Farmers with a 110 hp tractor and a rear-mounted chopper need to harvest maize and other thick-stemmed row crops, two rows at a time. They need a row crop header: a platform that hangs on the chopper, cuts the stems near the ground and feeds them in as an even mat. It works outdoors in sap, soil and stones. Jams will happen, and the driver must restore the drive in the field with hand tools. Two feed speeds are needed, for coarse and fine chopping.

Positions are seen from the front, from the vertical hinge pin at the left rear; heights are above the header's underside. The crop dividers are supplied separately and are not counted in size or mass.

| Item | Target or limit |
| --- | --- |
| Volume | 150 a year |
| Works cost; special tooling | 5,500 euros; 15,000 euros in all |
| Rows | 700 to 750 mm apart |
| Driving speed | 5 km/h; 3 km/h on slow feed |
| Throughput | 35 t/h |
| Mat | at most 80 mm thick; 1.4 to 2.2 m/s on fast feed |
| Slow feed | 55 to 70% of fast |
| Cutting height | at most 120 mm |
| Width, length, height | 1,450 x 1,150 x 850 mm |
| Mass | 500 kg |
| Input | 1 3/8 inch six-spline shaft (ISO 500 type 1), 1,300 rpm, 4.5 kW; 388 mm right, 535 mm up, facing rearward |
| Jam | drive releases below 120 N m at the input |
| Hinge | 20 mm pin; lugs rest at 97 and 388 mm |
| Lock | 20 mm pin, 704 mm right, 21 mm forward |
| Chopper throat | 290 to 490 mm right, 90 to 410 mm up |
| Dividers | four M10 bolts each, 40 x 230 mm pattern, inner rows 1,168 mm apart |

## Design

**What the brief loads**

At 1,300 rpm, 4.5 kW is 33 N m at the input. A jam may put up to 120 N m there. The release therefore sets the strength of everything behind it, and the working load sets wear.

**1. Two overlapping rotors cut and gather**

A single rotor that reaches 100 mm past rows 750 mm apart is 950 mm across. With two pairs of rollers behind it (240 and 168 mm deep) it needs 1,358 mm, over the 1,150 mm limit. A reciprocating bar is shallow, but it does not carry stems to the middle, so it needs gathering chains as well.

I use two rotors at 560 mm centres with a 599 mm knife circle. The mouth between the guide walls is 1,120 mm. Rows at ±375 mm stand 185 mm inside each wall. The front edges of the rotors move toward the middle, where the stems cross a fixed knife.

Each rotor has four knives and turns at 208 rpm, so 13.9 knives pass a second. At 5 km/h the header advances 100 mm per knife, and 121 mm of blade stands outside the round middle of the rotor's top plate. On slow feed, 3 km/h gives 99 mm.

**2. Knives that overlap must be geared**

The circles overlap by 39 mm, and the knives pass 25 mm apart. At the tips that is 4.8 degrees. On a sprocket of the spindle gear's radius (68 mm), under 6 mm of chain slack would use it up. Gears under the deck drive the rotors: a 63-tooth driving gear, two 63-tooth idlers and two 34-tooth spindle gears. The left rotor has one idler more in its path, so the rotors counter-rotate.

Two keys hold each spindle gear and a dowel fixes each rotor, so timing can only be lost at the teeth. Dots on the spindle gears show the right mesh.

**3. The rotor hangs over its bearings**

A rotor on top of a tall spindle would put the knife load on a long lever. Here the drum covers the bearing housing like a bell. The knives' mid-plane lies 11.5 mm below the centre of the lower bearing, a 6209; a 6210 sits 63.5 mm higher. The knives cut 99 mm above the underside. Three 0.5 mm shims under each rotor set them 2 mm over the fixed knife.

**4. Two pairs of rollers make the mat, and one roller floats**

Two 240 mm front rollers with serrated strips grip the stems across a 40 mm gap. The rear pair runs faster and draws the mat thin: the toothed roller at 1.63 m/s, the smooth one at 1.92 m/s.

A fixed rear gap would either choke on thick crop or fail to squeeze thin crop. The toothed roller therefore swings 15 degrees on 243 mm arms about the left front roller's axis. Its gap goes from 5 to 68 mm. Its idler rides on the same arm, so the mesh is kept.

35 t/h is 9.7 kg/s. Through 68 x 280 mm at 1.63 m/s the mat must reach about 310 kg/m³, which needs a field test. The front pair runs at 1.41 m/s, and its 40 mm gap alone would need about 615 kg/m³. The test must show that enough crop rides between the strips.

The spring has a rate of 17.2 N/mm and is set 40 mm in, so it gives 690 N. On a 168.5 mm lever that is 480 N at the roller. Open, it is compressed 44 mm more and gives 1,010 N there. A jack screw adjusts it.

**5. The input is in the middle, the pinion at the side**

The chopper fixes the input 388 mm from the hinge. A bought 1.9:1 right-angle gearbox turns the drive upright there. A 5/8 inch chain, 23 to 36 teeth, carries it over to the pinion. The chain lies above the gearbox at 640 mm, which still leaves the cover's top bolt at 729 mm.

The small sprocket is double. Turned over, with four links out, its 14-tooth side gives 14/23 = 61% speed. A second gearbox ratio would cost far more.

The hood alone would leave the rear open, where a hand could reach the running chain and the input shaft. A 2 mm panel bolted to the top plate closes it, 12 mm clear of the swing arm. Its two halves meet round the guarded shaft in a 120 mm hole. They come off to couple the shaft and go back on before the drive runs.

**6. A soft pin guards the train**

A slip clutch resets itself, but it costs more and its setting drifts with wear. A 6.35 mm mild steel pin at 36 mm radius shears at 31.7 mm² x 240 MPa x 0.036 m = 274 N m at the pinion. That is 92 N m at the input. After a jam the hood and one bolted disc come off, the stump is punched through and a new pin drops in.

- Pinion, 18 teeth: 275 N m / 0.036 m = 7.6 kN on 22 mm of shared face. Tooth bending is 7,640 / (22 x 4 x 0.31) = 280 MPa. C45 of this size yields at about 305 MPa normalised, too close on an untested pin, and at 370 MPa quenched and tempered. The pinion must be specified as the latter.
- Chain: 275 N m / 0.091 m = 3.0 kN, against about 22 kN breaking load.

**7. One gear module for cost**

The slower lower train and the upper train could each have their own module. I use module 4 for all 12 gears, so one hob cuts them. All are C45 with induction hardened teeth.

**8. Two bored plates, clamped**

A welded box would shut the rollers and gears in. Instead, 12 mm S355 base and top plates are clamped over tube columns by four M12 tie rods. Twelve millimetres gives one diameter of thread for the M12 bolts. A folded 4 mm tray closes the crop channel, 303 mm high, and keeps crop out of the upper gears. The drums, columns and crossbar are hollow, which holds the mass down.

A side plate and an adjustable scraper wall the channel. Their posts are sized for 1 kN of crop push on each wall: 0.5 kN x 150 mm = 75 N m on 882 mm³ is 85 MPa, and S235 yields at 235 MPa.

The header swings open on two 12 mm hinge lugs, 291 mm apart. With 60 kg taken for the dividers, 4.9 kN acts about 600 mm from the pin and pulls the upper lug with 4.9 x 600 / 291 = 10.1 kN. The whole weight may also rest on that lug alone. The 4 mm tray could yield under it, so the tie rod of the rear left column clamps both lugs, one at each end of the column. Even with no help from the tray:

- Lug: 4.9 kN x 70 mm = 343 N m on 56 x 12 mm beside the rod's hole is 255 MPa, and the pull adds 15 MPa. S355 yields at 355 MPa.
- Tie rod: the lug levers on it with 4.9 x 99 / 29 = 17 kN, or 198 MPa on 84.3 mm². With the whole pull as shear that makes 287 MPa. The rods must be class 8.8, which yields at 640 MPa; the parts list names no class yet.

These sums are for a header at rest. At 355 / 270 = 1.3 times the load the lug yields, so driving shocks must be worked out before release and the lugs strengthened if they exceed that.

**Making 150 a year**

The tooling limit rules out press tools.

- Plates, stars, lugs: laser cut; bearing seats and registers milled afterwards.
- Hood, rear panel, tray, pan, paddles: laser and press brake, inside radius at least one thickness, gaps at corners.
- Rotor drums and guide walls: rolled sheet. Columns, crossbar, roller tubes: sawn stock.
- Roller hubs: welded in, then faced, bored and tapped, so weld distortion is cut away.
- Rotor discs: seat milled after welding.
- Spindles, axles, studs: turned from bar.
- Spindle and pinion housings: sand-cast ductile iron, with draft on the barrel. These are the only two patterns; the shear hub is turned from ductile iron bar.
- Knives: 42CrMo4, hardened, ground last. Serrated strips: wear steel, bolted on for renewal.
- Bought: gearbox, chain, bearings, seals, circlips, keys, pivot bushes, nipples, fasteners.

**Assembly**

1. Weld the base; fit the fixed knife, idler studs and deck seal.
2. Press the 6210 and seal into each housing and bolt it on. Press in the spindle, add the sleeve, then press on the 6209.
3. Fit spindle gears, shims and rotors, then the side plate and scraper.
4. Stand the front rollers; fit the driving gear and axle plate, then the smooth roller.
5. Fit the lower idlers by the timing dots, then the lower arm and toothed roller.
6. Add columns, tray, upper gears and top plate; tighten the tie rods.
7. Add guides, gearbox, upper arm, spring, pinion unit, sprockets and chain.
8. Turn the rotors once by hand and set the scraper. Fit crossbar, pan, rear panel and hood.

**Check against the brief**

| Target | Verdict |
| --- | --- |
| 150 a year | met: no process needs press tools |
| Works cost, tooling | not costed, which must be done before release; one hob, two patterns, flat plate and the double sprocket serve them |
| Rows | met: 185 mm to the guide wall at 750 mm spacing |
| Driving speed | met on knife advance: 100 and 99 mm against 121 mm |
| 35 t/h | to be tested |
| Mat | met: 68 mm at the tooth tips, 1.63 to 1.92 m/s on fast feed |
| Slow feed | met: 61% |
| Cutting height | met: 99 mm |
| Size | met: 1,300 x 1,032 x 729 mm |
| Mass | estimated 437 kg; to be weighed |
| Input | met: spline as given, 388 mm right, 535 mm up, facing rearward |
| Jam release | 92 N m calculated; to be tested on the pin wire |
| Hinge, lock, dividers | met: 21 and 22 mm holes; lugs at 97 and 388 mm; lock 704 mm right, 21 mm forward; divider holes 40 x 230 mm, inner rows 1,168 mm apart |
| Throat | met: mat 332 to 399 mm right, 97 to 400 mm up |
| Sap, soil, stones | not shown: sap can run through the floating roller's slot into the lower gears' pan; a field test must show that the gaps at the pan's rear corners drain it |

Trade-offs I accept:

- With all shims out, the knives pass only 0.5 mm over the fixed knife.
- Laser-cut edges of the large plates must be dressed by hand before painting.

**Open points**

Besides the work called for above, these hold up the release:

- It is not yet shown that the rear panel keeps hands out, because the brief does not give the guard of the chopper's shaft. The 120 mm hole suits a guard of 112 to 116 mm: even off centre, the gap is then at most 8 mm, which lets a fingertip in by about 20 mm. The swing arm comes within 33 mm of the hole, the toothed roller's turning nut within 54 mm, and the input shaft ends 127 mm inside the panel. The buyer must give the guard's diameter, and the hole must be changed if it lies outside that range.
- A jam that passes wholly through one upper idler loads its 6007 with up to 2 x 7.6 = 15 kN, above its static rating of about 10 kN. A jam wholly in the right rotor puts 275 N m x 70/18 / 0.126 m = 8.5 kN on each of two of the right lower idler's three meshes. Its 6207 then carries about 18 kN, above its rating of about 15 kN. These idlers need bearings with higher static ratings. Until then, inspect them after such jams.
- A spindle gear fitted one tooth out can make the knives meet. The hand turn in step 8 must become a written check of their 25 mm gap.
- The pan has no skids. The buyer must say whether the chopper carries its 3 mm floor clear of the ground; if not, skids must be added.

design.py (build123d, millimetres) builds the pieces and their assembly, and ends with product, the parts list, where each made piece names the folder of its shop programs. Its other words: bodies: what moves as one, the first standing still; joins: how the copies of a body hold; joints: a tree, each at 0 in the pose drawn; stops: copies that meet at the end of a range; couples: gears, screws, belts and cables; springs: their two ends; order: each copy with the way it comes from, and how far; show: about six seconds of the product at work; part_of: the larger machine; in_place: wound, tied or threaded where it sits; yearly: how many are made in a year; spec: the ratings, loads, sizes and flows of such a product. Part 1 of 3:

FILE: design.py
"""Two-row forage harvester header. The origin is on the floor midway between the rotors; the crop travels toward +y."""
from math import acos, asin, atan2, cos, degrees, dist, pi, radians, sin, tan

from build123d import *


def polar(r, angle, about=(0, 0)):
    return about[0] + r * cos(radians(angle)), about[1] + r * sin(radians(angle))


def heading(a, b):
    return degrees(atan2(b[1] - a[1], b[0] - a[0]))


def meet(a, ra, b, rb):
    """The point ra from a and rb from b, on the left of the line from a to b."""
    return polar(ra, heading(a, b) + degrees(acos((ra**2 + dist(a, b) ** 2 - rb**2) / (2 * ra * dist(a, b)))), a)


def ring(r, count, start=0, about=(0, 0)):
    return [polar(r, start + 360 * k / count, about) for k in range(count)]


# Heights
PLATE_T = 12  # base, top plate and axle plate: one diameter of thread for an M12 bolt
Z_BASE, Z_TRAY, Z_TOP = 85, 400, 441  # undersides
Z_DECK, Z_LID = Z_BASE + PLATE_T, Z_TOP + PLATE_T  # upper faces of base and top plate
Z_LOW_GEAR, Z_HIGH_GEAR, Z_CHAIN = 56, 407, 640

# Standard parts
HEXAGON = {8: (13, 5.3, 6.8, 9.2), 10: (16, 6.4, 8.4, 11.4), 12: (18, 7.5, 10.8, 14.4), 24: (36, 15, 21.5, 28.7)}  # flats, head, nut, lock nut
COARSE, CLEAR, SINK = {8: 1.25, 10: 1.5, 12: 1.75}, {8: 9, 10: 11, 12: 13.5, 24: 24.5}, 2.24  # pitches, clearance holes, ISO 10642 head over shank
SPRING_WASHER = {8: (14.8, 8.1, 2), 10: (18.1, 10.2, 2.2), 12: (21.1, 12.2, 2.5)}  # DIN 127 B, pressed flat
BEARING = {6007: (35, 62, 14), 6203: (17, 40, 12), 6207: (35, 72, 17), 6209: (45, 85, 19), 6210: (50, 90, 20)}
CIRCLIP = {17: (16.2, 1, 1.1, 2.3), 35: (33, 1.5, 1.6, 3.9),  # DIN 471: groove diameter, thickness, groove width, ring width
           40: (42.5, 1.75, 1.85, 3.9), 62: (65, 2, 2.15, 5.5), 72: (75, 2.5, 2.65, 6.4)}  # DIN 472
KEY_W, KEY_H, KEY_SEAT, KEY_WAY, SHORT_KEY, GEAR_KEY, LONG_KEY = 10, 8, 5, 3.3, 25, 36, 50  # DIN 6885
AXLE_NUT, AXLE_PITCH, SPIGOT_D, JOURNAL_D, KEYED_D, AXLE_D, END_TAP = 24, 2, 25, 35, 38, 42, 25
PLAY, REGISTER, WELD_GAP = 0.04, 0.12, 0.4  # on the diameter, at sliding fits, at spigots and between pieces that are welded
TIGHT, GRIP, END_PLAY, FLOAT = 0.02, 0.01, 0.2, 0.5  # bearings: pressed outer rings N7, turning inner rings k5; end play of a pair; each way in a welded roller
NIPPLE_D, STUB_SOCKET, STUD_SOCKET, SOCKET_DEPTH, PILOT = 8, 10, 8, 10, 0.2  # M8 x 1 grease nipples; hexagon sockets and their pilot holes

# Gears
MODULE = 4
GEAR_W, GEAR_SPIGOT, SPIGOT_L, DRIVING_RECESS, FRONT_RECESS, BACKLASH = 25, 72 - REGISTER, 4.5, 10, 11, 0.3
N_PINION, N_FRONT, N_IDLER, N_SMOOTH, N_TOOTHED, N_LOWER, N_SPINDLE = 18, 70, 24, 36, 43, 63, 34


def apart(n1, n2):
    return MODULE * (n1 + n2) / 2


# Axes
ROTOR_X = 280
ROTORS = ROTOR_L, ROTOR_R = (-ROTOR_X, 0), (ROTOR_X, 0)
STUD_R = polar(apart(N_LOWER, N_SPINDLE), 144, ROTOR_R)
STUD_L = meet(ROTOR_L, apart(N_LOWER, N_SPINDLE), STUD_R, apart(N_LOWER, N_LOWER))
STUDS = STUD_L, STUD_R
FRONT_X = apart(N_FRONT, N_FRONT) / 2
FRONT_Y = STUD_R[1] + (apart(N_LOWER, N_LOWER) ** 2 - (FRONT_X - STUD_R[0]) ** 2) ** 0.5
FRONTS = FRONT_L, FRONT_R = (-FRONT_X, FRONT_Y), (FRONT_X, FRONT_Y)
SMOOTH = polar(235, 98.5, FRONT_R)
ARM_L, ARM_ANGLE, SWING = 243, 73, 15
TOOTHED = polar(ARM_L, ARM_ANGLE, FRONT_L)
IDLER_L = meet(FRONT_L, apart(N_FRONT, N_IDLER), TOOTHED, apart(N_IDLER, N_TOOTHED))
IDLER_R = meet(SMOOTH, apart(N_SMOOTH, N_IDLER), FRONT_R, apart(N_FRONT, N_IDLER))
PINION = polar(apart(N_FRONT, N_PINION), -24, FRONT_R)
GEARBOX = (10, 330)
TOP_NIPPLES = [polar(FRONT_X, 200, FRONT_L), polar(FRONT_X, 20, FRONT_R)]  # over the front gears, whose teeth carry the grease through the train

# Frame
FRAME_LEFT, FRAME_RIGHT, FRAME_FRONT, FRAME_REAR, BASE_RIGHT = -352, 376, 213, 733, 360
LOBE_R, WAIST_L, WAIST_R, CORNER_CUT = 175, (-365, 380), (BASE_RIGHT, 420), 60
LOCK, LOCK_D = (326, 687), 22  # for the chopper's lock pin
HINGE, HINGE_D = (-378, 708), 21  # for the chopper's 20 mm hinge pin
HINGE_COLUMN, LONG_COLUMN = (-320, 655), (326, 597)  # the first stands between the hinge lugs
SHORT_COLUMNS = [(-322, 333), HINGE_COLUMN, (340, 385)]
COLUMNS = [*SHORT_COLUMNS, LONG_COLUMN]
COLUMN_D, COLUMN_WALL, PLUG_T, BUSH_D, BUSH_WALL, ROD_L = 42.4, 4, 8, 21.3, 4, 405
SLOT_W, HUB_SLOT_W, ACCESS_D, ACCESS_ANGLE = 50, 68, 30, 20  # slots of the floating roller; holes through which the inner knife screws come out
FIXED_L, FIXED_W, FIXED_Y, FIXED_BEVEL, FIXED_LAND, FIXED_SCREWS, SEAT_T = 260, 52, -52, 60, 4, [(-70, 0), (70, 0)], 8
TRAY_T, TRAY_CUT = 4, [(FRAME_RIGHT, 400), (215, FRAME_REAR)]
POST_W, POST_T, POST_H, POST_GAUGE, POST_HOLE, POST_PITCH = 30, 4, 120, 18, 100, 110
SMOOTH_D, SIDE_T, SIDE_GAP, SIDE_L, SIDE_H = 168, 5, 2, 200, 230
SCRAPER_L, SCRAPER_H, SCRAPER_TURN, SCRAPER_GAP, SCRAPER_SLOT, SCRAPER_BEVEL, SCRAPER_LAND = 230, 297, -58, 0.8, 10, 30, 1
SCRAPER_EDGE = polar(SMOOTH_D / 2 + SCRAPER_GAP, 10, SMOOTH)
SIDES = [((-275, 520), 73), (polar(SIDE_T, SCRAPER_TURN + 90, polar(SCRAPER_L / 2, SCRAPER_TURN, SCRAPER_EDGE)), SCRAPER_TURN)]  # side plate and scraper
SIDE_HOLES = [(side * POST_PITCH / 2, POST_HOLE - SIDE_GAP) for side in (-1, 1)]
DATA_AT, DATA_TURN, DATA_T, RIVET_HOLE, DATA_RIVETS = (256, 623), -44, 1, 3.2, [(x, y) for x in (-42, 42) for y in (-35, 35)]
PAN_T, PAN_RAMP, PAN_LIP, PAN_LOBE, PAN_MIDDLE, PAN_FOLD = 3, 24, 24, 87, -29, 16  # 10 mm or more clear of the gears and spindles
PAN = [(ROTOR_X + PAN_LOBE, PAN_FOLD), (212, 680), (-170, 680), (-ROTOR_X - PAN_LOBE, PAN_FOLD)]
PAN_NIPPLES = [Pos(side * (ROTOR_X + PAN_LOBE), 0, Z_LOW_GEAR + GEAR_W / 2) * Rot(0, side * 90, 0) for side in (-1, 1)]  # aimed at the spindle gears' teeth
PAN_SPOTS = [(0.15, 0.5, 0.9), (0.2, 0.8), (0.1, 0.45, 0.85)]  # bolts along each lip
PAN_BOLTS = [polar(3 * PAN_T + PAN_LIP / 2, heading(a, b) - 90, polar(k * dist(a, b), heading(a, b), a))
             for a, b, spots in zip(PAN, PAN[1:], PAN_SPOTS) for k in spots]
Z_AXLE_PLATE, AXLE_PLATE_BOLTS = 40, [polar(150, a) for a in (55, 135, 215)]
BOSS_L, BOSS_SPIGOT, BOSS_FOOT = Z_BASE - Z_AXLE_PLATE - PLATE_T, 18, 4  # the bosses' spigots place the axle plate
CLAMP_D, PLATE_CLAMPS = 20, [polar(100, a) for a in (80, 190)]  # holes by which it is held for boring
BOSSES = [(FRONT_X + x, FRONT_Y + y) for x, y in AXLE_PLATE_BOLTS]
DRIVING_BOSS, DECK_SEAL, SEAL_W = 120, 140, 10  # a lip seal keeps sap off the lower gears

# Guides, about their rotor's axis, x outward
GUIDE_R, GUIDE_OUT, GUIDE_ARC, WING_ARC, GUIDE_T, WALL_T, PAD_T, RIM_H = 280, 370, 50, 22, 6, 4, 15, 24
Z_GUIDE, Z_GUIDE_TOP = Z_DECK + PAD_T, 398
WALL_H = Z_GUIDE_TOP - Z_GUIDE - GUIDE_T
GUIDE_BOLTS = [polar(338, a) for a in (6, 15, 24)]
NOSE_BOLTS = [(x, z) for x in (304, 344) for z in (25, WALL_H - 25)]  # for the divider noses, which are not fitted
LEFT_RIM = [(GUIDE_OUT, 36), (326, 177), (169, 327), (82, 356)]
RIM_START, RIM_ARC, GUIDE_RIB_AT, GUIDE_RIB_W = 1, 71, 44, 38
ANGLE_W, ANGLE_T, ANGLE_L, ANGLE_HOLES = 40, 5, 80, [(24, -21), (24, 21)]
BRACKET_Y, BAR_X, BAR_Y, Z_BAR, BAR_D, BAR_WALL = 297, 516, 177, 423, 33.7, 3.2

# Hood
HOOD_T, HOOD_LEFT, HOOD_RIGHT, HOOD_FRONT, HOOD_H = 2, -334, 410, 178, 265  # inside the end panels, outside the shell
HOOD_CORNER, HOOD_RIDGE, HOOD_REAR, HOOD_CUT, HOOD_SLOPE, HOOD_LAP = 402, 441, 645, 44, 28, 14
HOOD_BOLT, HOOD_WASHER, HOOD_PIN, LUG_T = (90, 430), (30, 10.5, 2.5), (162, 467), 5
TABS = [(HOOD_LEFT + HOOD_RIGHT) / 2 + x for x in (-285, 285)]
PANEL_Y, PANEL_H, PANEL_LEFT, PANEL_RIGHT, PANEL_FOOT, PANEL_LAP, PANEL_HOLE = 670, 152, -336, 148, 22, 30, 120  # rear panel, clear of the upper swing arm
PANEL_BOLTS = [(x, 684) for x in (-290, -30, 40, 125)]

# Rotors, with a knife along +x and its leading edge toward +y
ROTOR_TURN, ARMS, STAR_R, STAR_T, DRUM_D, DRUM_T, DRUM_H, PADDLE_T = -79, 4, 178, 6, 310, 4, 120, 5
KNIFE_FROM, KNIFE_TO, KNIFE_W, KNIFE_T, KNIFE_BEVEL, KNIFE_LAND, KNIFE_SCREWS = 145, 297, 75, 8, 23, 0.5, [(172, 0), (244, 0)]
PADDLE_TIP, PADDLE_KNEE = 260, (223, -24.5)  # it leaves room for a ring spanner on the inner knife nut
Z_KNIFE = Z_DECK + 2
Z_DRUM = Z_KNIFE + KNIFE_T + STAR_T
Z_STAR = Z_DRUM + DRUM_H
ROTOR_BOLTS, BOSS_D, FLANGE_D = ring(62.5, 5, 36), 48, 148
DISC_D, DISC_T, SEAT_D, SEAT_DEPTH, SHIMS, SHIM_T = 200, 10, FLANGE_D + 2, 1.5, 3, 0.5  # without its shims a rotor's knives pass 0.5 over the fixed one
Z_FLANGE = Z_STAR - DISC_T + SEAT_DEPTH - SHIMS * SHIM_T
DOWEL_R, DOWEL_D, DOWEL_L, DOWEL_HOLE = 55, 10, 24, 10.5  # a rotor goes on its spindle one way only, so that the knives keep their timing
KEY_LEAD, DOT_D, DOT_DEPTH, TIMING_DOT = 216, 5, 3, polar(48, -45.5)  # keys ahead of the dowel; in time, both spindle gears' dots point at their idlers' studs
DOWEL = polar(DOWEL_R, -KEY_LEAD)
HOUSING_SPIGOT, HOUSING_H, FLANGE_T, DRAFT, ROOT_R, HOUSING_BOLTS = 100, 120, 15.5, 1.5, 3, ring(77.5, 5, 18)
Z_SPINDLE, Z_LOW_BEARING, Z_SPINDLE_BEARING, SPINDLE_FLANGE, WAIST_D, WASHER_T, NUT_RECESS = 27, 105, 168, 16, 49, 8, 10
Z_GEAR_HUB = Z_LOW_GEAR + NUT_RECESS
Z_SPINDLE_KEY = (Z_GEAR_HUB + Z_LOW_BEARING) / 2 + 1
NIPPLE_DEPTH, GREASE_D, GREASE_DEPTH, OUTLET_D, LAND_D, LAND_L = 9, 7, 46, 4, 57, 6  # grease comes out under the seal and passes down through both bearings
SPINDLE_SLEEVE, SPINDLE_SLEEVE_L, SLEEVE_WALL = 57, Z_SPINDLE_BEARING - Z_LOW_BEARING - BEARING[6209][2], 3.2
STUD_FIT, STUD_HEAD, STUD_HEAD_T, Z_STUD, Z_STUD_BEARING, TIE_T = 38, 60, 5, 15, 60, 6

# Feed rollers
ROLLER_R, RIBS, RIB_T, RIB_R, STRIP_T, STRIP_FROM, STRIP_L, TOOTH_PITCH, TOOTH_H = 120, 8, 6, 98, 5, 76, 280, 20, 10
STRIP_BOLTS = [(86, z) for z in (35, STRIP_L / 2, STRIP_L - 35)]
CORE_D, CORE_WALL, SHIELD_D, SHIELD_T, RIB_TURNS = 139.7, 6, 260, 6, (16, 2)
Z_HUB, Z_CORE, CORE_L = 100, 106, 290
Z_STRIP = Z_CORE + (CORE_L - STRIP_L) / 2
HUB_L, HUB_NECK, NECK_L, SEAL_DEPTH, BEARING_DEPTH, HUB_TAP, HUB_BOLTS = 44, 116, 14, 15, 36, 21, ring(48, 4, 45)
TOOTHED_R, TOOTHED_CORE, TOOTHED_WALL = 85, 114.3, 4
Z_IDLER_BEARING, TOOTHED_HUB, SMOOTH_RECESS = 413, 42, 5
GEAR_SEAT_D, GEAR_SEAT_H = 128, 2  # the smooth roller's gear sits on a raised seat, so that the fixed idler's teeth clear the hub's rim

# Swing arms and their spring
ARM_T, ARM_R, SQUARE, ROLLER_SEAT, STOP_AT, STOP_L, STOP_W = 25, 48, 27, 2.5, 120, 50, 20
AXLE_SQUARE = SQUARE - 0.15  # the milled flats slip into the broached arms, and the pivot nuts clamp them
PIVOT_BUSH_D, PIVOT_BUSH_L, PIVOT_FLANGE_D, PIVOT_FLANGE_T = 39, 16, 47, 2
Z_LOW_ARM, Z_ARM = Z_BASE - PIVOT_FLANGE_T - 1, Z_LID + PIVOT_FLANGE_T  # the faces toward the plates; the upper arm rests on its bush
SPRING_SEAT, Z_SPRING = polar(170, 90 - SWING / 2, FRONT_L), 545
SPRING_D, SPRING_WIRE, SPRING_COILS, SPRING_FREE, SPRING_L, SPRING_DISC_T = 48, 7, 20, 290, 250, 6
TUBE_D, TUBE_WALL, TUBE_FROM, TUBE_L, STAND_X, STAND_T, STAND_BOLTS = 60.3, 3.6, -432, 232, -300, 8, [(-36, -30), (-36, 30)]
JACK_L, JACK_TIP = 90, SPRING_SEAT[0] - SPRING_L - SPRING_DISC_T  # the screw goes in 20 mm further, and 40 mm back leaves the spring free

# Input drive
CHAIN_PITCH, CHAIN_ROLLER, CHAIN_LINKS, SPROCKET_T, SEAT_R, SEAT_FLARE = 15.875, 10.16, 68, 8, 5.2, 24  # ANSI 50
N_SMALL, N_FINE, N_LARGE, N_JOCKEY, N_INPUT, N_OUTPUT, FINE_LINKS = 23, 14, 36, 13, 10, 19, 64
CASE_W, CASE_L, Z_INPUT, Z_OUTPUT, BRACKET_T = 104, 134, 535, 622, 8
BRACKET_FOOT, BRACKET_HEAD = 75, 44  # its flanges widen toward the weld, and clear the tensioner at the top
OUTPUT_IN, OUTPUT_COLLAR, OUTPUT_L = 137, 10.9, 56  # the output shaft below and above its shoulder
INPUT_BACK, INPUT_NOSE = 40, 127  # where the input's bearing begins and ends
SPLINE_L, SPLINE_W, SPLINE_ROOT, SPLINE_NECK, SPLINE_GROOVE = 76, 8.6, 28.9, 29.4, 6.8  # 1 3/8 inch, six splines, ISO 500 type 1
CASE_BOLTS = [(y, z) for y in (-53, 53) for z in (-53, 53)]
PINION_SPIGOT, PINION_BOLTS, PINION_HOUSING_H, Z_PINION_HOUSING = 90, ring(63, 3, 60), 137, Z_TOP + 2
Z_SHAFT, Z_PINION, PINION_W, Z_PINION_BEARING = 405, 410, 28, 446
SHEAR_D, SHEAR_L, SHEAR_HEAD, SHEAR_HEAD_T, SHEAR_HOLE, SHEAR_R, SHEAR_BOSS, SHEAR_FLANGE, END_T = 6.35, 53, 9.5, 2.5, 6.5, 36, 55, 10, 8
SHEAR_HOLES, PLATE_PLAY = ring(SHEAR_R, 3, 90), 1.2  # two of the sprocket's holes are spares; end play of raw plate, which may be 0.9 over
Z_SHEAR_HUB, Z_SHEAR_HEAD = Z_PINION_HOUSING + PINION_HOUSING_H, Z_CHAIN + SPROCKET_T / 2 + SHEAR_HEAD_T
Z_HUB_END = Z_SHEAR_HEAD + PLATE_PLAY
Z_SHAFT_END, PINION_SLEEVE, PINION_SLEEVE_L = Z_HUB_END - 0.5, 42.4, Z_SHEAR_HUB - Z_PINION_BEARING - 2 * BEARING[6207][2]
PIVOT, PIVOT_D, JOCKEY_ARM, JOCKEY_ANGLE, Z_JOCKEY_ARM, JOCKEY_T = (205, 235), 20, 75, 159, 597, 12
JOCKEY = polar(JOCKEY_ARM, JOCKEY_ANGLE, PIVOT)
ANCHOR, Z_HOOK, NECK_D, LIP_D, PULL_D, PULL_WIRE, PULL_COILS, PULL_FREE = (150, 440), 569, 6, 9.5, 20, 2.5, 45, 150
PULL_L = dist(JOCKEY, ANCHOR) + NECK_D + PULL_WIRE


# Features that many pieces share
def holes(d, *points):
    with Locations(*points):
        Circle(d / 2, mode=Mode.SUBTRACT)


def tapped(d, depth, place, points=((0, 0),)):
    with Locations(*[place * Pos(p) for p in points]):
        Hole(d / 2, depth)
        Hole((d - COARSE[d]) / 2, depth + 3 * COARSE[d])


def socket(flats, z):
    """A hexagon socket, by which a key holds the piece while its lock nut is run down."""
    with Locations((0, 0, z)):
        Hole((flats + PILOT) / 2, SOCKET_DEPTH + 4)
    with BuildSketch(Plane.XY.offset(z)) as hexagon:
        RegularPolygon(flats / 2, 6, major_radius=False)
    extrude(hexagon.sketch, -SOCKET_DEPTH, mode=Mode.SUBTRACT)


def turned(outside, inside=(), edge=0.8):
    """Revolves runs of (diameter, length) that follow each other from z = 0 up, with the outer corners chamfered."""
    def corners(runs):
        return [Vector(d / 2, sum(length for _, length in runs[:k + end])) for k, (d, _) in enumerate(runs) for end in (0, 1)]

    sharp = corners(outside) + corners(inside or [(0, corners(outside)[-1].Y)])[::-1]
    section = []
    for a, b, c in zip(sharp[-1:] + sharp, sharp, sharp[1:] + sharp):
        size = min(edge, (b - a).length, (c - b).length) if b.X and (b - a).cross(c - b).Z > 0 else 0
        for p in (b + (a - b).normalized() * size, b + (c - b).normalized() * size):
            if p not in section:
                section.append(p)
    revolve(Plane.XZ * Face(Wire.make_polygon(section)), Axis.Z)


def sector(r1, r2, z1, z2, angle=360, mode=Mode.ADD):
    revolve(Plane.XZ * Face(Wire.make_polygon([(r1, z1), (r2, z1), (r2, z2), (r1, z2)])), Axis.Z, angle, mode=mode)


def groove(size, z, way=1):
    """The groove of a circlip that bears on a face at z and lies above it, or below (way = -1)."""
    floor, _, width, _ = CIRCLIP[size]
    sector(floor / 2, size - floor / 2, z, z + way * width, mode=Mode.SUBTRACT)


def key_places(d, z, count=1):
    """Where keys lie on the floors of their seats in a shaft."""
    return [Rot(0, 0, 180 * k) * Pos(d / 2 - KEY_SEAT, 0, z) * Rot(0, 90, 0) for k in range(count)]


def keyseats(d, z, length, count=1):
    for place in key_places(d, z, count):
        with BuildSketch(place) as seat:
            SlotOverall(length, KEY_W)
        extrude(seat.sketch, KEY_H, mode=Mode.SUBTRACT)


def keyways(d, count=1):
    with PolarLocations(0, count):
        Box(d / 2 + KEY_WAY, KEY_W, 200, align=(Align.MIN, Align.CENTER, Align.CENTER), mode=Mode.SUBTRACT)


def tip_d(teeth):
    return MODULE * (teeth + 2)

def hobbed(teeth, z=0, width=GEAR_W):
    """Cuts involute tooth gaps of 20 degrees; a tooth stands on +x."""
    pitch = MODULE * teeth / 2
    base, root, tip = pitch * cos(radians(20)), pitch - 1.25 * MODULE, pitch + MODULE + 0.2
    foot, floor = max(base, root + 1.3), polar(root, degrees(0.9 / root))

    def half(r):  # half a gap, in degrees
        involute = lambda at: tan(acos(base / at)) - acos(base / at)
        return degrees((pi * MODULE / 2 + BACKLASH) / (2 * pitch) - involute(pitch) + involute(r))

    with BuildSketch() as gap:
        with BuildLine():
            ThreePointArc([polar(r, half(r)) for r in (foot, (foot + tip) / 2, tip)])
            Polyline(polar(tip, half(tip)), (tip + 1, 0))
            ThreePointArc(polar(foot, half(foot)), polar(root + 0.7, degrees(1.9 / root)), floor)
            Line(floor, (root, 0))
            mirror(about=Plane.XZ)
        make_face()
    extrude([Pos(0, 0, z) * Rot(0, 0, 360 * (k + 0.5) / teeth) * gap.face() for k in range(teeth)], width, dir=(0, 0, 1), mode=Mode.SUBTRACT)


def pitch_r(teeth):
    return CHAIN_PITCH / 2 / sin(pi / teeth)


def sprocket_d(teeth):
    return round(2 * pitch_r(teeth) + 6)


def roller_seats(teeth, z=0):
    """Cuts a sprocket's tooth gaps; one lies on +x."""
    centre = (pitch_r(teeth), 0)
    left, right = polar(SEAT_R, 90 + SEAT_FLARE, centre), polar(SEAT_R, -90 - SEAT_FLARE, centre)
    with BuildSketch() as gap:
        with BuildLine():
            ThreePointArc(left, polar(SEAT_R, 180, centre), right)
            Polyline(right, polar(6.5, -SEAT_FLARE, right), polar(SEAT_R, 0, centre), polar(6.5, SEAT_FLARE, left), left)
        make_face()
    extrude([Pos(0, 0, z) * Rot(0, 0, 360 * k / teeth) * gap.face() for k in range(teeth)], SPROCKET_T, dir=(0, 0, 1), mode=Mode.SUBTRACT)

def sheet(plane, outline, t):
    extrude(plane * Face(Wire.make_polygon(outline)), t, dir=plane.z_dir)


def fold(plane, a, b, t, angle, leg):
    """Bends the sheet on this plane at its edge from a to b (metal on the left), inside radius t.
    The leg is a length, or its outline on from b; gives the leg's plane."""
    width = dist(a, b)
    edge = Plane(plane.location * Location((*b, 0), (0, 0, heading(b, a))))
    centre = Pos(0, 0, 2 * t if angle > 0 else -t)
    axis = Axis((edge.location * centre).position, edge.x_dir * (1 if angle > 0 else -1))
    revolve(edge * Face(Wire.make_polygon([(0, 0, 0), (width, 0, 0), (width, 0, t), (0, 0, t)])), axis, abs(angle))
    after = Plane(edge.location * centre * Rot(angle, 0, 0) * centre.inverse())
    sheet(after, [(width, 0), (0, 0), *(leg if isinstance(leg, list) else [(0, leg), (width, leg)])], t)
    return after


def band(t, *corners, inside=1.25):
    """The section of a strip that is bent at these corners of its middle line, with an inside radius of so many thicknesses."""
    with BuildLine() as middle:
        FilletPolyline(corners, radius=(inside + 0.5) * t)
    add([Face(middle.wire().offset_2d(t / 2, side=side, closed=True)) for side in (Side.LEFT, Side.RIGHT)])


def arc(r, start, end, about=(0, 0)):
    ThreePointArc([polar(r, a, about) for a in (start, (start + end) / 2, end)])


def swing_slot(point, width=SLOT_W):
    """The slot in which an axis of the swing arms travels."""
    with BuildLine() as path:
        arc(dist(FRONT_L, point), heading(FRONT_L, point), heading(FRONT_L, point) + SWING, FRONT_L)
    SlotArc(path.edge(), width, mode=Mode.SUBTRACT)


def bush_seat(place):
    with Locations(place):
        CounterSinkHole(PIVOT_BUSH_D / 2, PIVOT_BUSH_D / 2 + PIVOT_FLANGE_T, counter_sink_angle=90)


def serrated(inner, outer):
    teeth = [(outer - TOOTH_H * (1 - k % 2), k * TOOTH_PITCH / 2) for k in range(2 * STRIP_L // TOOTH_PITCH + 1)]
    Polygon((inner, 0), *teeth, (inner, STRIP_L), align=None)


def make_tube(d, wall, length):
    with BuildPart() as tube:
        with BuildSketch():
            Circle(d / 2)
            holes(d - 2 * wall, (0, 0))
        extrude(amount=length)
    return tube.part


def make_disc(d, bore, t):
    return make_tube(d, (d - bore) / 2, t)


def make_spacer(d, shaft, length):
    with BuildPart() as spacer:
        turned([(d, length)], [(shaft + 0.1, length)], edge=0.5)
    return spacer.part


# Frame
def make_base_plate():
    wing_r, wing_l = polar(GUIDE_OUT, WING_ARC, ROTOR_R), polar(GUIDE_OUT, 180 - WING_ARC, ROTOR_L)
    with BuildPart() as base:
        with BuildSketch() as plan:
            with BuildLine():
                Line((-ROTOR_X - GUIDE_OUT, 0), (ROTOR_X + GUIDE_OUT, 0))
                arc(GUIDE_OUT, 0, WING_ARC, ROTOR_R)
                Polyline(wing_r, WAIST_R, (BASE_RIGHT, FRAME_REAR), (FRAME_LEFT, FRAME_REAR), WAIST_L, wing_l)
                arc(GUIDE_OUT, 180 - WING_ARC, 180, ROTOR_L)
            make_face()
            fillet([plan.vertices().sort_by_distance((*p, 0))[0] for p in (WAIST_L, WAIST_R)], 60)
            with Locations(*ROTORS):
                Circle(LOBE_R)
            Rectangle(FIXED_L, -2 * FIXED_Y)
            with Locations((0, FIXED_Y + FIXED_W / 2 + 0.5)):
                Rectangle(FIXED_L + 1, LOBE_R, align=(Align.CENTER, Align.MAX), mode=Mode.SUBTRACT)  # bed of the fixed knife
            holes(HOUSING_SPIGOT, *ROTORS)
            holes(12, *[(cx + x, y) for cx, _ in ROTORS for x, y in HOUSING_BOLTS])
            holes(CLEAR[12], *COLUMNS, *[(side * (ROTOR_X + x), y) for side in (-1, 1) for x, y in GUIDE_BOLTS])
            holes(ACCESS_D, polar(KNIFE_SCREWS[0][0], 180 - ACCESS_ANGLE, ROTOR_L), polar(KNIFE_SCREWS[0][0], ACCESS_ANGLE, ROTOR_R))
            holes(SPIGOT_D, SMOOTH)
            holes(DECK_SEAL, FRONT_R)
            holes(BOSS_SPIGOT, *BOSSES)
            holes(LOCK_D, LOCK)
            holes(8, *PAN_BOLTS)
            swing_slot(TOOTHED)
        extrude(amount=PLATE_T)
        with Locations(*[(*p, PLATE_T) for p in STUDS]):
            CounterBoreHole(STUD_FIT / 2, STUD_HEAD / 2 + 0.5, STUD_HEAD_T)
        bush_seat(Pos(FRONT_L) * Rot(180, 0, 0))
    return base.part


def make_guide_pad(inner=KNIFE_TO + 10, end=42, tail=22, t=PAD_T):
    with BuildPart() as pad:
        with BuildSketch():
            with BuildLine():
                arc(inner, 0, end)
                Polyline(polar(inner, end), polar(inner + tail, end), polar(GUIDE_OUT, WING_ARC))
                arc(GUIDE_OUT, WING_ARC, 0)
                Line((GUIDE_OUT, 0), (inner, 0))
            make_face()
            holes(CLEAR[12], *GUIDE_BOLTS)
        extrude(amount=t)
    return pad.part


def make_knife_seat():
    with BuildPart() as seat:
        with BuildSketch():
            RectangleRounded(FIXED_L + 50, 36, 3)
            holes(CLEAR[10], *FIXED_SCREWS)
        extrude(amount=SEAT_T)
    return seat.part


def make_fixed_knife():
    half, relief = FIXED_W / 2, (PLATE_T - FIXED_LAND) / tan(radians(FIXED_BEVEL))
    with BuildPart() as knife:
        with BuildSketch(Plane.YZ):  # relieved under its edge
            Polygon((relief - half, 0), (half, 0), (half, PLATE_T), (-half, PLATE_T), (-half, PLATE_T - FIXED_LAND), align=None)
        extrude(amount=FIXED_L / 2, both=True)
        with Locations(*[(*p, PLATE_T) for p in FIXED_SCREWS]):
            CounterSinkHole(CLEAR[10] / 2, SINK * 10 / 2, counter_sink_angle=90)
    return knife.part


def make_hinge_lug():  # the rear left column's tie rod clamps it
    column = (HINGE_COLUMN[0] - HINGE[0], HINGE_COLUMN[1] - HINGE[1])
    with BuildPart() as lug:
        with BuildSketch():
            Polygon((0, 0), column, (70, 0), align=None)
            offset(amount=23)
            holes(HINGE_D, (0, 0))
            holes(CLEAR[12], column)
        extrude(amount=PLATE_T)
    return lug.part


def make_post():
    with BuildPart() as post:
        with BuildSketch():
            Polygon((0, 0), (POST_W, 0), (POST_W, POST_T), (POST_T, POST_T), (POST_T, POST_W), (0, POST_W), align=None)
        extrude(amount=POST_H)
        with Locations(Plane.XZ * Pos(POST_GAUGE, POST_HOLE)):
            Hole(CLEAR[8] / 2)
    return post.part


def make_side_plate():
    with BuildPart() as plate:
        with BuildSketch():
            RectangleRounded(SIDE_L, SIDE_H, 6, align=(Align.CENTER, Align.MIN))
            holes(CLEAR[8], *SIDE_HOLES)
        extrude(amount=SIDE_T)
    return plate.part


def make_scraper():  # the right wall of the crop channel; its rear edge is induction hardened and set against the smooth roller
    half, bevel = SCRAPER_L / 2, (SIDE_T - SCRAPER_LAND) / tan(radians(SCRAPER_BEVEL))
    with BuildPart() as scraper:
        with BuildSketch():
            Rectangle(SCRAPER_L, SCRAPER_H, align=(Align.CENTER, Align.MIN))
            with Locations(*SIDE_HOLES):
                SlotCenterToCenter(SCRAPER_SLOT, CLEAR[8], mode=Mode.SUBTRACT)
        extrude(amount=SIDE_T)
        with BuildSketch(Plane.XZ):
            Polygon((-half, 0), (bevel - half, 0), (-half, SIDE_T - SCRAPER_LAND), align=None)
        extrude(amount=-SCRAPER_H, mode=Mode.SUBTRACT)
    return scraper.part


def make_short_column():
    return make_tube(COLUMN_D, COLUMN_WALL, Z_TRAY - Z_DECK)


def make_hinge_column():
    return make_tube(COLUMN_D, COLUMN_WALL, Z_TRAY - Z_DECK - 2 * PLATE_T)


def make_long_column():
    return make_tube(COLUMN_D, COLUMN_WALL, Z_TOP - Z_DECK)


def make_column_plug():
    return make_disc(COLUMN_D - 2 * COLUMN_WALL - WELD_GAP, CLEAR[12], PLUG_T)


def make_tray_bush():
    return make_tube(BUSH_D, BUSH_WALL, Z_TOP - Z_TRAY - TRAY_T)


def make_gear_tray():
    outer = Wire.make_polygon([(FRAME_LEFT, FRAME_FRONT), (FRAME_RIGHT, FRAME_FRONT), *TRAY_CUT, (FRAME_LEFT, FRAME_REAR)])
    floor = sorted([(v.X, v.Y) for v in outer.offset_2d(-2 * TRAY_T).vertices()], key=lambda p: heading(FRONT_L, p))
    with BuildPart() as tray:
        with BuildSketch():
            Polygon(*floor, align=None)
            holes(SHIELD_D + 4, *FRONTS)
            holes(SMOOTH_D - 6, SMOOTH)
            holes(CLEAR[12], *SHORT_COLUMNS)
            swing_slot(TOOTHED)
        extrude(amount=TRAY_T)
        for a, b in zip(floor, floor[1:] + floor):
            fold(Plane.XY, polar(0.5, heading(a, b), a), polar(-0.5, heading(a, b), b), TRAY_T, 90, Z_TOP - Z_TRAY - 2 * TRAY_T)
    return tray.part


def make_top_plate():
    with BuildPart() as top:
        with BuildSketch():
            Polygon((FRAME_LEFT, FRAME_FRONT), (FRAME_RIGHT, FRAME_FRONT), (FRAME_RIGHT, FRAME_REAR - CORNER_CUT),
                    (FRAME_RIGHT - CORNER_CUT, FRAME_REAR), (FRAME_LEFT, FRAME_REAR), align=None)
            holes(LOCK_D, LOCK)
            holes(CLEAR[12], *COLUMNS)
            holes(SPIGOT_D, FRONT_R, SMOOTH, IDLER_R)
            holes(PINION_SPIGOT, PINION)
            holes(NIPPLE_D, *TOP_NIPPLES)
            holes(8, *PANEL_BOLTS)
            swing_slot(TOOTHED, HUB_SLOT_W)
            swing_slot(IDLER_L)
            with Locations(PINION):
                holes(12, *PINION_BOLTS)
            with Locations((STAND_X, SPRING_SEAT[1])):
                holes(10, *STAND_BOLTS)
            with Locations(Location(DATA_AT, DATA_TURN)):
                holes(RIVET_HOLE, *DATA_RIVETS)
        extrude(amount=PLATE_T)
        bush_seat(Pos(*FRONT_L, PLATE_T))
    return top.part


def make_data_plate():
    with BuildPart() as plate:
        with BuildSketch():
            RectangleRounded(98, 86, 2)
            holes(RIVET_HOLE, *DATA_RIVETS)
        extrude(amount=DATA_T)
    return plate.part


def make_axle_plate():
    with BuildPart() as plate:
        with BuildSketch():
            Polygon(*AXLE_PLATE_BOLTS, polar(20, -45), align=None)
            offset(amount=18)
            holes(CLAMP_D, *PLATE_CLAMPS)
            holes(SPIGOT_D, (0, 0))
        extrude(amount=PLATE_T)
        with Locations(*[(*p, PLATE_T) for p in AXLE_PLATE_BOLTS]):
            CounterBoreHole(CLEAR[10] / 2, BOSS_SPIGOT / 2, BOSS_FOOT + 0.5)
    return plate.part


def make_axle_plate_boss():
    with BuildPart() as boss:
        turned([(BOSS_SPIGOT - REGISTER, BOSS_FOOT), (28, BOSS_L), (BOSS_SPIGOT - PLAY, PLATE_T - 0.5)], edge=0.5)
        tapped(10, END_TAP, Rot(180, 0, 0))
    return boss.part


def make_pan_floor():
    (half, y), ramp = PAN[0], cos(radians(PAN_RAMP))
    lobe, middle, width = (y + PAN_LOBE) / ramp + 3, (y - PAN_MIDDLE) / ramp + 3, 2 * PAN_LOBE
    with BuildPart() as pan:
        sheet(Plane.XY, PAN, PAN_T)
        fold(Plane.XY, PAN[-1], PAN[0], PAN_T, PAN_RAMP, [(0, lobe), (width, lobe), (width, middle), (2 * half - width, middle), (2 * half - width, lobe), (2 * half, lobe)])
        for a, b in zip(PAN, PAN[1:]):
            wall = fold(Plane.XY, polar(2, heading(a, b), a), polar(-2, heading(a, b), b), PAN_T, 90, Z_BASE - 4 * PAN_T)
            fold(wall, (dist(a, b) - 4, Z_BASE - 4 * PAN_T), (0, Z_BASE - 4 * PAN_T), PAN_T, -90, PAN_LIP)
        with Locations(*[(*p, Z_BASE) for p in PAN_BOLTS]):
            Hole(CLEAR[8] / 2, PAN_T)
    return pan.part


def make_pan_front():
    y, corner = PAN[0][1], 2.25 * PAN_T
    outer, inner, nose, middle = ROTOR_X + PAN_LOBE - PAN_T / 2, ROTOR_X - PAN_LOBE + PAN_T / 2, PAN_T / 2 - PAN_LOBE, PAN_MIDDLE + PAN_T / 2
    right = [(inner, middle), (inner, nose), (outer, nose), (outer, y - 2)]

    def ramp(at):  # the floor's upper face
        return PAN_T + (y - PAN_T * tan(radians(PAN_RAMP / 2)) - at) * tan(radians(PAN_RAMP))

    back = middle + PAN_T / 2
    with BuildPart() as front:
        with BuildSketch():
            band(PAN_T, *[(-x, at) for x, at in right[::-1]], *right)
        extrude(amount=Z_BASE)
        with BuildSketch(Plane.YZ):  # it stands on the ramp, with level edges along the cross walls
            Polygon((y, 0), (y, ramp(y)), (back, ramp(back)), (back, ramp(back - corner)), (back - corner, ramp(back - corner)), (corner - PAN_LOBE, ramp(corner - PAN_LOBE)),
                    (corner - PAN_LOBE, ramp(-PAN_LOBE)), (-PAN_LOBE - 1, ramp(-PAN_LOBE)), (-PAN_LOBE - 1, 0), align=None)
        extrude(amount=2 * ROTOR_X, both=True, mode=Mode.SUBTRACT)
        with Locations(*PAN_NIPPLES):
            Hole(NIPPLE_D / 2, PAN_T)
    return front.part


# Guides and crossbar
def make_guide_foot():
    return make_guide_pad(GUIDE_R, GUIDE_ARC, GUIDE_RIB_W + WALL_T, GUIDE_T)


def make_guide_wall():
    with BuildPart() as wall:
        sector(GUIDE_R, GUIDE_R + WALL_T, 0, WALL_H, GUIDE_ARC)
    return wall.part


def make_guide_rib():
    with BuildPart() as rib:
        Box(GUIDE_RIB_W, WALL_T, WALL_H, align=(Align.MIN, Align.CENTER, Align.MIN))
    return rib.part


def make_guide_post():
    with BuildPart() as post:
        with BuildSketch():
            band(WALL_T, (GUIDE_R + WALL_T, WALL_T / 2), (GUIDE_OUT - 9, WALL_T / 2), (GUIDE_OUT - 9, 45))
        extrude(amount=WALL_H)
        with Locations(*[Plane.XZ * Pos(p) for p in NOSE_BOLTS]):
            Hole(CLEAR[10] / 2, WALL_T)
    return post.part


def make_guide_gusset():
    with BuildPart() as gusset:
        with BuildSketch():
            Polygon((0, 0), (0, -115), (4, -115), (60, -12), (60, 0), align=None)
        extrude(amount=WALL_T)
    return gusset.part


def make_guide_top(left):
    wall = abs(FRAME_LEFT if left else FRAME_RIGHT) - ROTOR_X  # the tray's side
    inner, outer = [degrees(acos((wall + 2 * ANGLE_T) / r)) for r in (GUIDE_R, GUIDE_OUT)]
    with BuildPart() as top:
        with BuildSketch():
            with BuildLine():
                arc(GUIDE_R, 0, inner)
                if left:
                    Polyline((GUIDE_R, 0), (GUIDE_OUT, 0), *LEFT_RIM, polar(GUIDE_R, inner))
                else:
                    Line((GUIDE_R, 0), (GUIDE_OUT, 0))
                    arc(GUIDE_OUT, 0, outer)
                    Line(polar(GUIDE_OUT, outer), polar(GUIDE_R, inner))
            make_face()
            with Locations((wall, BRACKET_Y), (BAR_X - ROTOR_X, BAR_Y)):
                holes(CLEAR[10], *ANGLE_HOLES)
        extrude(amount=GUIDE_T)
    return top.part


def make_left_guide_top():
    return make_guide_top(left=True)


def make_right_guide_top():
    return make_guide_top(left=False)


def make_left_guide_rim():
    with BuildPart() as rim:
        with BuildSketch():
            band(WALL_T, *[polar(-WALL_T / 2, heading((0, 0), p), p) for p in [polar(12, heading(*LEFT_RIM[:2]), LEFT_RIM[0]), *LEFT_RIM[1:]]])
        extrude(amount=RIM_H)
    return rim.part


def make_right_guide_rim():
    with BuildPart() as rim:
        sector(GUIDE_OUT - WALL_T, GUIDE_OUT, 0, RIM_H, RIM_ARC)
    return rim.part


def make_angle_bracket():
    with BuildPart() as bracket:
        with BuildSketch(Plane.XZ):
            Polygon((0, 0), (ANGLE_W, 0), (ANGLE_W, ANGLE_T), (ANGLE_T, ANGLE_T), (ANGLE_T, ANGLE_W), (0, ANGLE_W), align=None)
        extrude(amount=ANGLE_L / 2, both=True)
        with Locations(*ANGLE_HOLES):
            Hole(CLEAR[10] / 2)
    return bracket.part


def make_crossbar():
    return make_tube(BAR_D, BAR_WALL, 2 * BAR_X)


def make_crossbar_lug():
    bar = (BAR_Y - HOOD_PIN[0], Z_BAR - HOOD_PIN[1])
    with BuildPart() as lug:
        with BuildSketch():
            Circle(14)
            Polygon((-14, 0), (-4, bar[1] + 4), (bar[0] + 3, bar[1] + 4), (14, 0), align=None)
            holes(BAR_D, bar)
            holes(CLEAR[10], (0, 0))
        extrude(amount=LUG_T)
    return lug.part


# Hood: the flanges of the end panels lap over the shell and are spot welded
def hood_drop(y):
    return (y - HOOD_RIDGE) * tan(radians(HOOD_SLOPE))


def lap(plane, a, b, angle=90):
    a, b = polar(6, heading(a, b), a), polar(-6, heading(a, b), b)
    fold(plane, a, b, HOOD_T, angle, [(HOOD_LAP / 2, HOOD_LAP), (dist(a, b) - HOOD_LAP / 2, HOOD_LAP)])

def make_hood_shell():
    def cut(y):  # the edge along the cut-off corner
        return HOOD_RIGHT - (y - HOOD_CORNER) / tan(radians(HOOD_CUT)) - 1.5 * HOOD_T / sin(radians(HOOD_CUT))

    left, right, front = HOOD_LEFT + HOOD_T, HOOD_RIGHT - HOOD_T, HOOD_FRONT + 2 * HOOD_T
    ridge = HOOD_RIDGE - 2 * HOOD_T * tan(radians(HOOD_SLOPE / 2))
    slope = (HOOD_REAR - HOOD_RIDGE) / cos(radians(HOOD_SLOPE))
    roof = Plane.XY.offset(HOOD_H - HOOD_T)
    with BuildPart() as shell:
        sheet(roof, [(left, front), (right, front), (right, HOOD_CORNER - HOOD_T), (cut(HOOD_RIDGE + 1), ridge), (left, ridge)], HOOD_T)
        fold(roof, (left, front), (right, front), HOOD_T, -90, HOOD_H - 2 * HOOD_T)
        fold(roof, (cut(HOOD_RIDGE + 1), ridge), (left, ridge), HOOD_T, -HOOD_SLOPE, [(0, slope), (cut(HOOD_REAR + 1) - left, slope)])
        with Locations((*HOOD_BOLT, HOOD_H)):
            Hole(CLEAR[10] / 2)
    return shell.part


def make_hood_left_end():
    inset = HOOD_T / cos(radians(HOOD_SLOPE))
    front, top, notch = HOOD_FRONT + HOOD_T, HOOD_H - HOOD_T, SPRING_SEAT[1]
    rim = [(HOOD_REAR, HOOD_H - inset - hood_drop(HOOD_REAR)), (HOOD_RIDGE - HOOD_T * tan(radians(HOOD_SLOPE / 2)), top), (front, top), (front, 0)]
    plane = Plane.YZ.offset(HOOD_LEFT - HOOD_T)
    with BuildPart() as end:
        sheet(plane, [*rim, (notch - 54, 0), (notch - 54, 132), (notch + 54, 132), (notch + 54, 0), (HOOD_REAR, 0)], HOOD_T)  # notch for the spring tube
        for a, b in zip(rim, rim[1:]):
            lap(plane, a, b)
    return end.part


def make_hood_right_end():
    turn, cut = 90 - HOOD_CUT, radians(HOOD_CUT)
    setback = HOOD_T * tan(radians(turn / 2))
    front, corner, top = HOOD_FRONT + HOOD_T, HOOD_CORNER - setback, HOOD_H - HOOD_T
    ridge, rear = [(y - HOOD_CORNER) / sin(cut) - setback for y in (HOOD_RIDGE, HOOD_REAR)]  # along the corner panel
    lean = acos(cos(cut) * sin(radians(HOOD_SLOPE)))  # of the sloping flange
    fall = hood_drop(HOOD_REAR) / (rear - ridge)
    inset = HOOD_T * tan(lean / 2) * (1 + fall**2) ** 0.5
    knee, tail = (0, ridge + (HOOD_T - inset) / fall), (hood_drop(HOOD_REAR) + inset - HOOD_T, rear)
    plane = Plane.YZ.offset(HOOD_RIGHT)
    with BuildPart() as end:
        rim = [(corner, top), (front, top), (front, 0)]
        sheet(plane, [*rim, (corner, 0)], HOOD_T)
        panel = fold(plane, (corner, 0), (corner, top), HOOD_T, -turn, [knee, tail, (top, rear)])
        lap(plane, *rim[:2], -90)
        lap(plane, *rim[1:], -90)
        lap(panel, knee, (0, 0), -90)
        lap(panel, tail, knee, -degrees(lean))
    return end.part

def make_hood_tab():
    face = HOOD_FRONT - HOOD_PIN[0]
    with BuildPart() as tab:
        with BuildSketch() as side:
            Polygon((-14, -14), (face, -14), (face, 56), (face - 4, 56), (-14, 10), align=None)
            fillet(side.vertices().group_by(Axis.X)[0], 8)
            holes(CLEAR[10], (0, 0))
        extrude(amount=LUG_T)
    return tab.part


def make_rear_panel(outer, side):
    """Half of the removable panel behind the hood: the left one (side = -1) or the right one (side = 1)."""
    t, plane, middle = HOOD_T, Plane.XZ.offset(-PANEL_Y), GEARBOX[0] + side / 2
    low, high = 2 * t, PANEL_H - 2 * t
    left, right = sorted((outer, middle))
    start, end = sorted((outer - 5 * side, middle))  # of the foot and the top flange
    with BuildPart() as panel:
        sheet(plane, [(left, low), (right, low), (right, high), (left, high)], t)
        fold(plane, (start, low), (end, low), t, -90, PANEL_FOOT)
        fold(plane, (end, high), (start, high), t, 90, PANEL_LAP)
        fold(plane, *[(outer, low + 2), (outer, high)][::side], t, 90, PANEL_LAP)
        with Locations(plane * Pos(GEARBOX[0], Z_INPUT - Z_LID)):  # for the guarded shaft
            Cylinder(PANEL_HOLE / 2, 4 * t, mode=Mode.SUBTRACT)
        with Locations(*[(*p, t) for p in PANEL_BOLTS if left < p[0] < right]):
            Hole(CLEAR[8] / 2, t)
    return panel.part


def make_left_rear_panel():
    return make_rear_panel(PANEL_LEFT, -1)


def make_right_rear_panel():
    return make_rear_panel(PANEL_RIGHT, 1)


def make_hood_post():
    with BuildPart() as post:
        turned([(20, HOOD_H - HOOD_T)])
        tapped(10, END_TAP, Pos(0, 0, HOOD_H - HOOD_T))
    return post.part


# Rotors; the right one takes the stars and the paddles upside down. Drum and paddles are welded on the side away from the inner knife nuts
def make_top_star():
    with BuildPart() as star:
        with BuildSketch() as plan:
            Circle(STAR_R)
            with PolarLocations(0, ARMS):
                Polygon((150, -69), (261, -39), (263, -21), (233, -17), (160, 38), align=None)
            fillet([v for v in plan.vertices() if abs(Vector(v).length - STAR_R) < 0.01 and v.X and v.Y], 35)
            holes(31, *ROTOR_BOLTS)
            holes(BOSS_D + 20, (0, 0))
        extrude(amount=STAR_T)
    return star.part


def make_bottom_star():
    with BuildPart() as star:
        with BuildSketch() as plan:
            Circle(LOBE_R)
            with PolarLocations(0, ARMS):
                Polygon((150, -55), (264, -36), (264, 20), (150, 28), align=None)
            fillet([v for v in plan.vertices() if abs(Vector(v).length - LOBE_R) < 0.01 and v.X and v.Y], 15)
            with PolarLocations(0, ARMS):
                holes(CLEAR[12], *KNIFE_SCREWS)
            holes(DRUM_D - 40, (0, 0))
        extrude(amount=STAR_T)
    return star.part


def make_rotor_shim(d=FLANGE_D, bore=BOSS_D + 1, t=SHIM_T):
    with BuildPart() as shim:
        with BuildSketch():
            Circle(d / 2)
            holes(bore, (0, 0))
            holes(CLEAR[12], *ROTOR_BOLTS)
            holes(DOWEL_HOLE, (DOWEL_R, 0))
        extrude(amount=t)
    return shim.part


def make_rotor_disc():  # its seat is faced after welding, parallel to the knives
    with BuildPart() as disc:
        add(make_rotor_shim(DISC_D, BOSS_D, DISC_T))
        with Locations((0, 0, DISC_T)):
            Hole(SEAT_D / 2, SEAT_DEPTH)
    return disc.part


def make_drum():
    return make_tube(DRUM_D, DRUM_T, DRUM_H)


def make_paddle():
    x, y = PADDLE_KNEE
    across, along = (x + y) / 2**0.5 - PADDLE_T / 2, (x - y) / 2**0.5
    reach = along - (DRUM_D**2 / 4 - across**2) ** 0.5  # to the drum
    with BuildPart() as paddle:
        with BuildSketch():
            band(PADDLE_T, (PADDLE_TIP, y), PADDLE_KNEE, polar(reach, 135, PADDLE_KNEE))
        extrude(amount=DRUM_H)
    return paddle.part


def make_knife():
    half, bevel = KNIFE_W / 2, (KNIFE_T - KNIFE_LAND) / tan(radians(KNIFE_BEVEL))
    with BuildPart() as knife:
        with BuildSketch(Plane.YZ.offset(KNIFE_FROM)):
            Polygon((-half, 0), (half, 0), (half, KNIFE_LAND), (half - bevel, KNIFE_T), (bevel - half, KNIFE_T), (-half, KNIFE_LAND), align=None)
        extrude(amount=KNIFE_TO - KNIFE_FROM)
        with BuildSketch(Plane.XZ):
            Polygon((KNIFE_TO, KNIFE_LAND), (KNIFE_TO, KNIFE_T), (KNIFE_TO - bevel, KNIFE_T), align=None)
        extrude(amount=half, both=True, mode=Mode.SUBTRACT)
        with Locations(*[Pos(p) * Rot(180, 0, 0) for p in KNIFE_SCREWS]):
            CounterSinkHole(CLEAR[12] / 2, SINK * 12 / 2, counter_sink_angle=90)
    return knife.part


def make_spindle():
    top, shoulder = Z_STAR - Z_SPINDLE, Z_SPINDLE_BEARING + BEARING[6210][2]
    levels = [(AXLE_NUT, Z_GEAR_HUB + 1), (KEYED_D - PLAY / 2, Z_LOW_BEARING + 1), (45 + GRIP, Z_LOW_BEARING + BEARING[6209][2]), (WAIST_D, Z_SPINDLE_BEARING - 2),
              (50 + GRIP, shoulder), (LAND_D, shoulder + LAND_L), (60, Z_FLANGE - SPINDLE_FLANGE), (FLANGE_D, Z_FLANGE), (BOSS_D - 0.3, Z_STAR)]
    with BuildPart() as spindle:
        turned([(d, z - below) for (d, z), (_, below) in zip(levels, [(0, Z_SPINDLE), *levels])])
        keyseats(KEYED_D, Z_SPINDLE_KEY - Z_SPINDLE, GEAR_KEY, 2)
        with Locations(*[(*p, Z_FLANGE - Z_SPINDLE) for p in ROTOR_BOLTS]):
            Hole(6, SPINDLE_FLANGE)
        with Locations((*DOWEL, Z_FLANGE - Z_SPINDLE)):
            Hole(DOWEL_D / 2, SPINDLE_FLANGE)
        with Locations((0, 0, top)):  # greaseway, with an M8 x 1 mouth
            Hole(NIPPLE_D / 2, NIPPLE_DEPTH)
            Hole(GREASE_D / 2, GREASE_DEPTH)
        with Locations(Plane.YZ.offset(LAND_D / 2) * Pos(0, top - GREASE_DEPTH + OUTLET_D)):
            Hole(OUTLET_D / 2, LAND_D / 2)
    return spindle.part


def make_spindle_sleeve():  # clamped between the inner rings
    return make_tube(SPINDLE_SLEEVE, SLEEVE_WALL, SPINDLE_SLEEVE_L)


def make_housing(spigot, flange, barrel, height, bores, bolts, below):
    """A cast bearing housing: the barrel keeps its draft, the rest is turned."""
    top = below + FLANGE_T
    with BuildPart() as housing:
        turned([(spigot - REGISTER, below), (flange, FLANGE_T)], edge=0.8)
        with Locations((0, 0, top)):
            Cone(barrel / 2 + (height - top) * tan(radians(DRAFT)), barrel / 2, height - top, align=(Align.CENTER, Align.CENTER, Align.MIN))
        fillet(housing.edges().filter_by(GeomType.CIRCLE).filter_by_position(Axis.Z, top - 0.1, top + 0.1).sort_by(SortBy.RADIUS)[0], ROOT_R)
        for d, start, end in bores:
            with Locations((0, 0, (start + end) / 2)):
                Cylinder(d / 2, end - start, mode=Mode.SUBTRACT)
        with Locations(*bolts):
            Hole(CLEAR[12] / 2)
    return housing.part


def make_spindle_housing():
    bores = [(85 - TIGHT, 0, Z_LOW_BEARING - Z_BASE + BEARING[6209][2] + END_PLAY), (76, 0, HOUSING_H), (90 - TIGHT, Z_SPINDLE_BEARING - Z_BASE, HOUSING_H)]
    return make_housing(HOUSING_SPIGOT, 190, 110, HOUSING_H, bores, HOUSING_BOLTS, PLATE_T)


# Lower gears; the teeth of all gears are induction hardened
def make_spindle_gear():
    with BuildPart() as gear:
        turned([(tip_d(N_SPINDLE), GEAR_W), (56, Z_LOW_BEARING - Z_LOW_GEAR - GEAR_W)], [(52, NUT_RECESS), (KEYED_D, Z_LOW_BEARING - Z_GEAR_HUB)])
        keyways(KEYED_D, 2)
        with Locations(TIMING_DOT):
            Hole(DOT_D / 2, DOT_DEPTH)
        hobbed(N_SPINDLE)
    return gear.part


IDLER_BOSS, LOWER_SEAT = WASHER_T - 1 - (Z_STUD_BEARING - Z_LOW_GEAR), WASHER_T - 1 + BEARING[6207][2]


def make_lower_idler():
    with BuildPart() as gear:
        turned([(100, IDLER_BOSS), (tip_d(N_LOWER), GEAR_W)], [(72 - TIGHT, LOWER_SEAT), (63, IDLER_BOSS + GEAR_W - LOWER_SEAT)])
        groove(72, WASHER_T - 1, -1)
        hobbed(N_LOWER, IDLER_BOSS)
    return gear.part


def make_driving_gear():
    with BuildPart() as gear:
        turned([(tip_d(N_LOWER), GEAR_W), (DRIVING_BOSS, Z_HUB - Z_LOW_GEAR - GEAR_W), (GEAR_SPIGOT, SPIGOT_L)],
               [(200, DRIVING_RECESS), (44, Z_HUB - Z_LOW_GEAR + SPIGOT_L - DRIVING_RECESS)])
        with Locations(*HUB_BOLTS):
            Hole(CLEAR[12] / 2)
        hobbed(N_LOWER)
    return gear.part
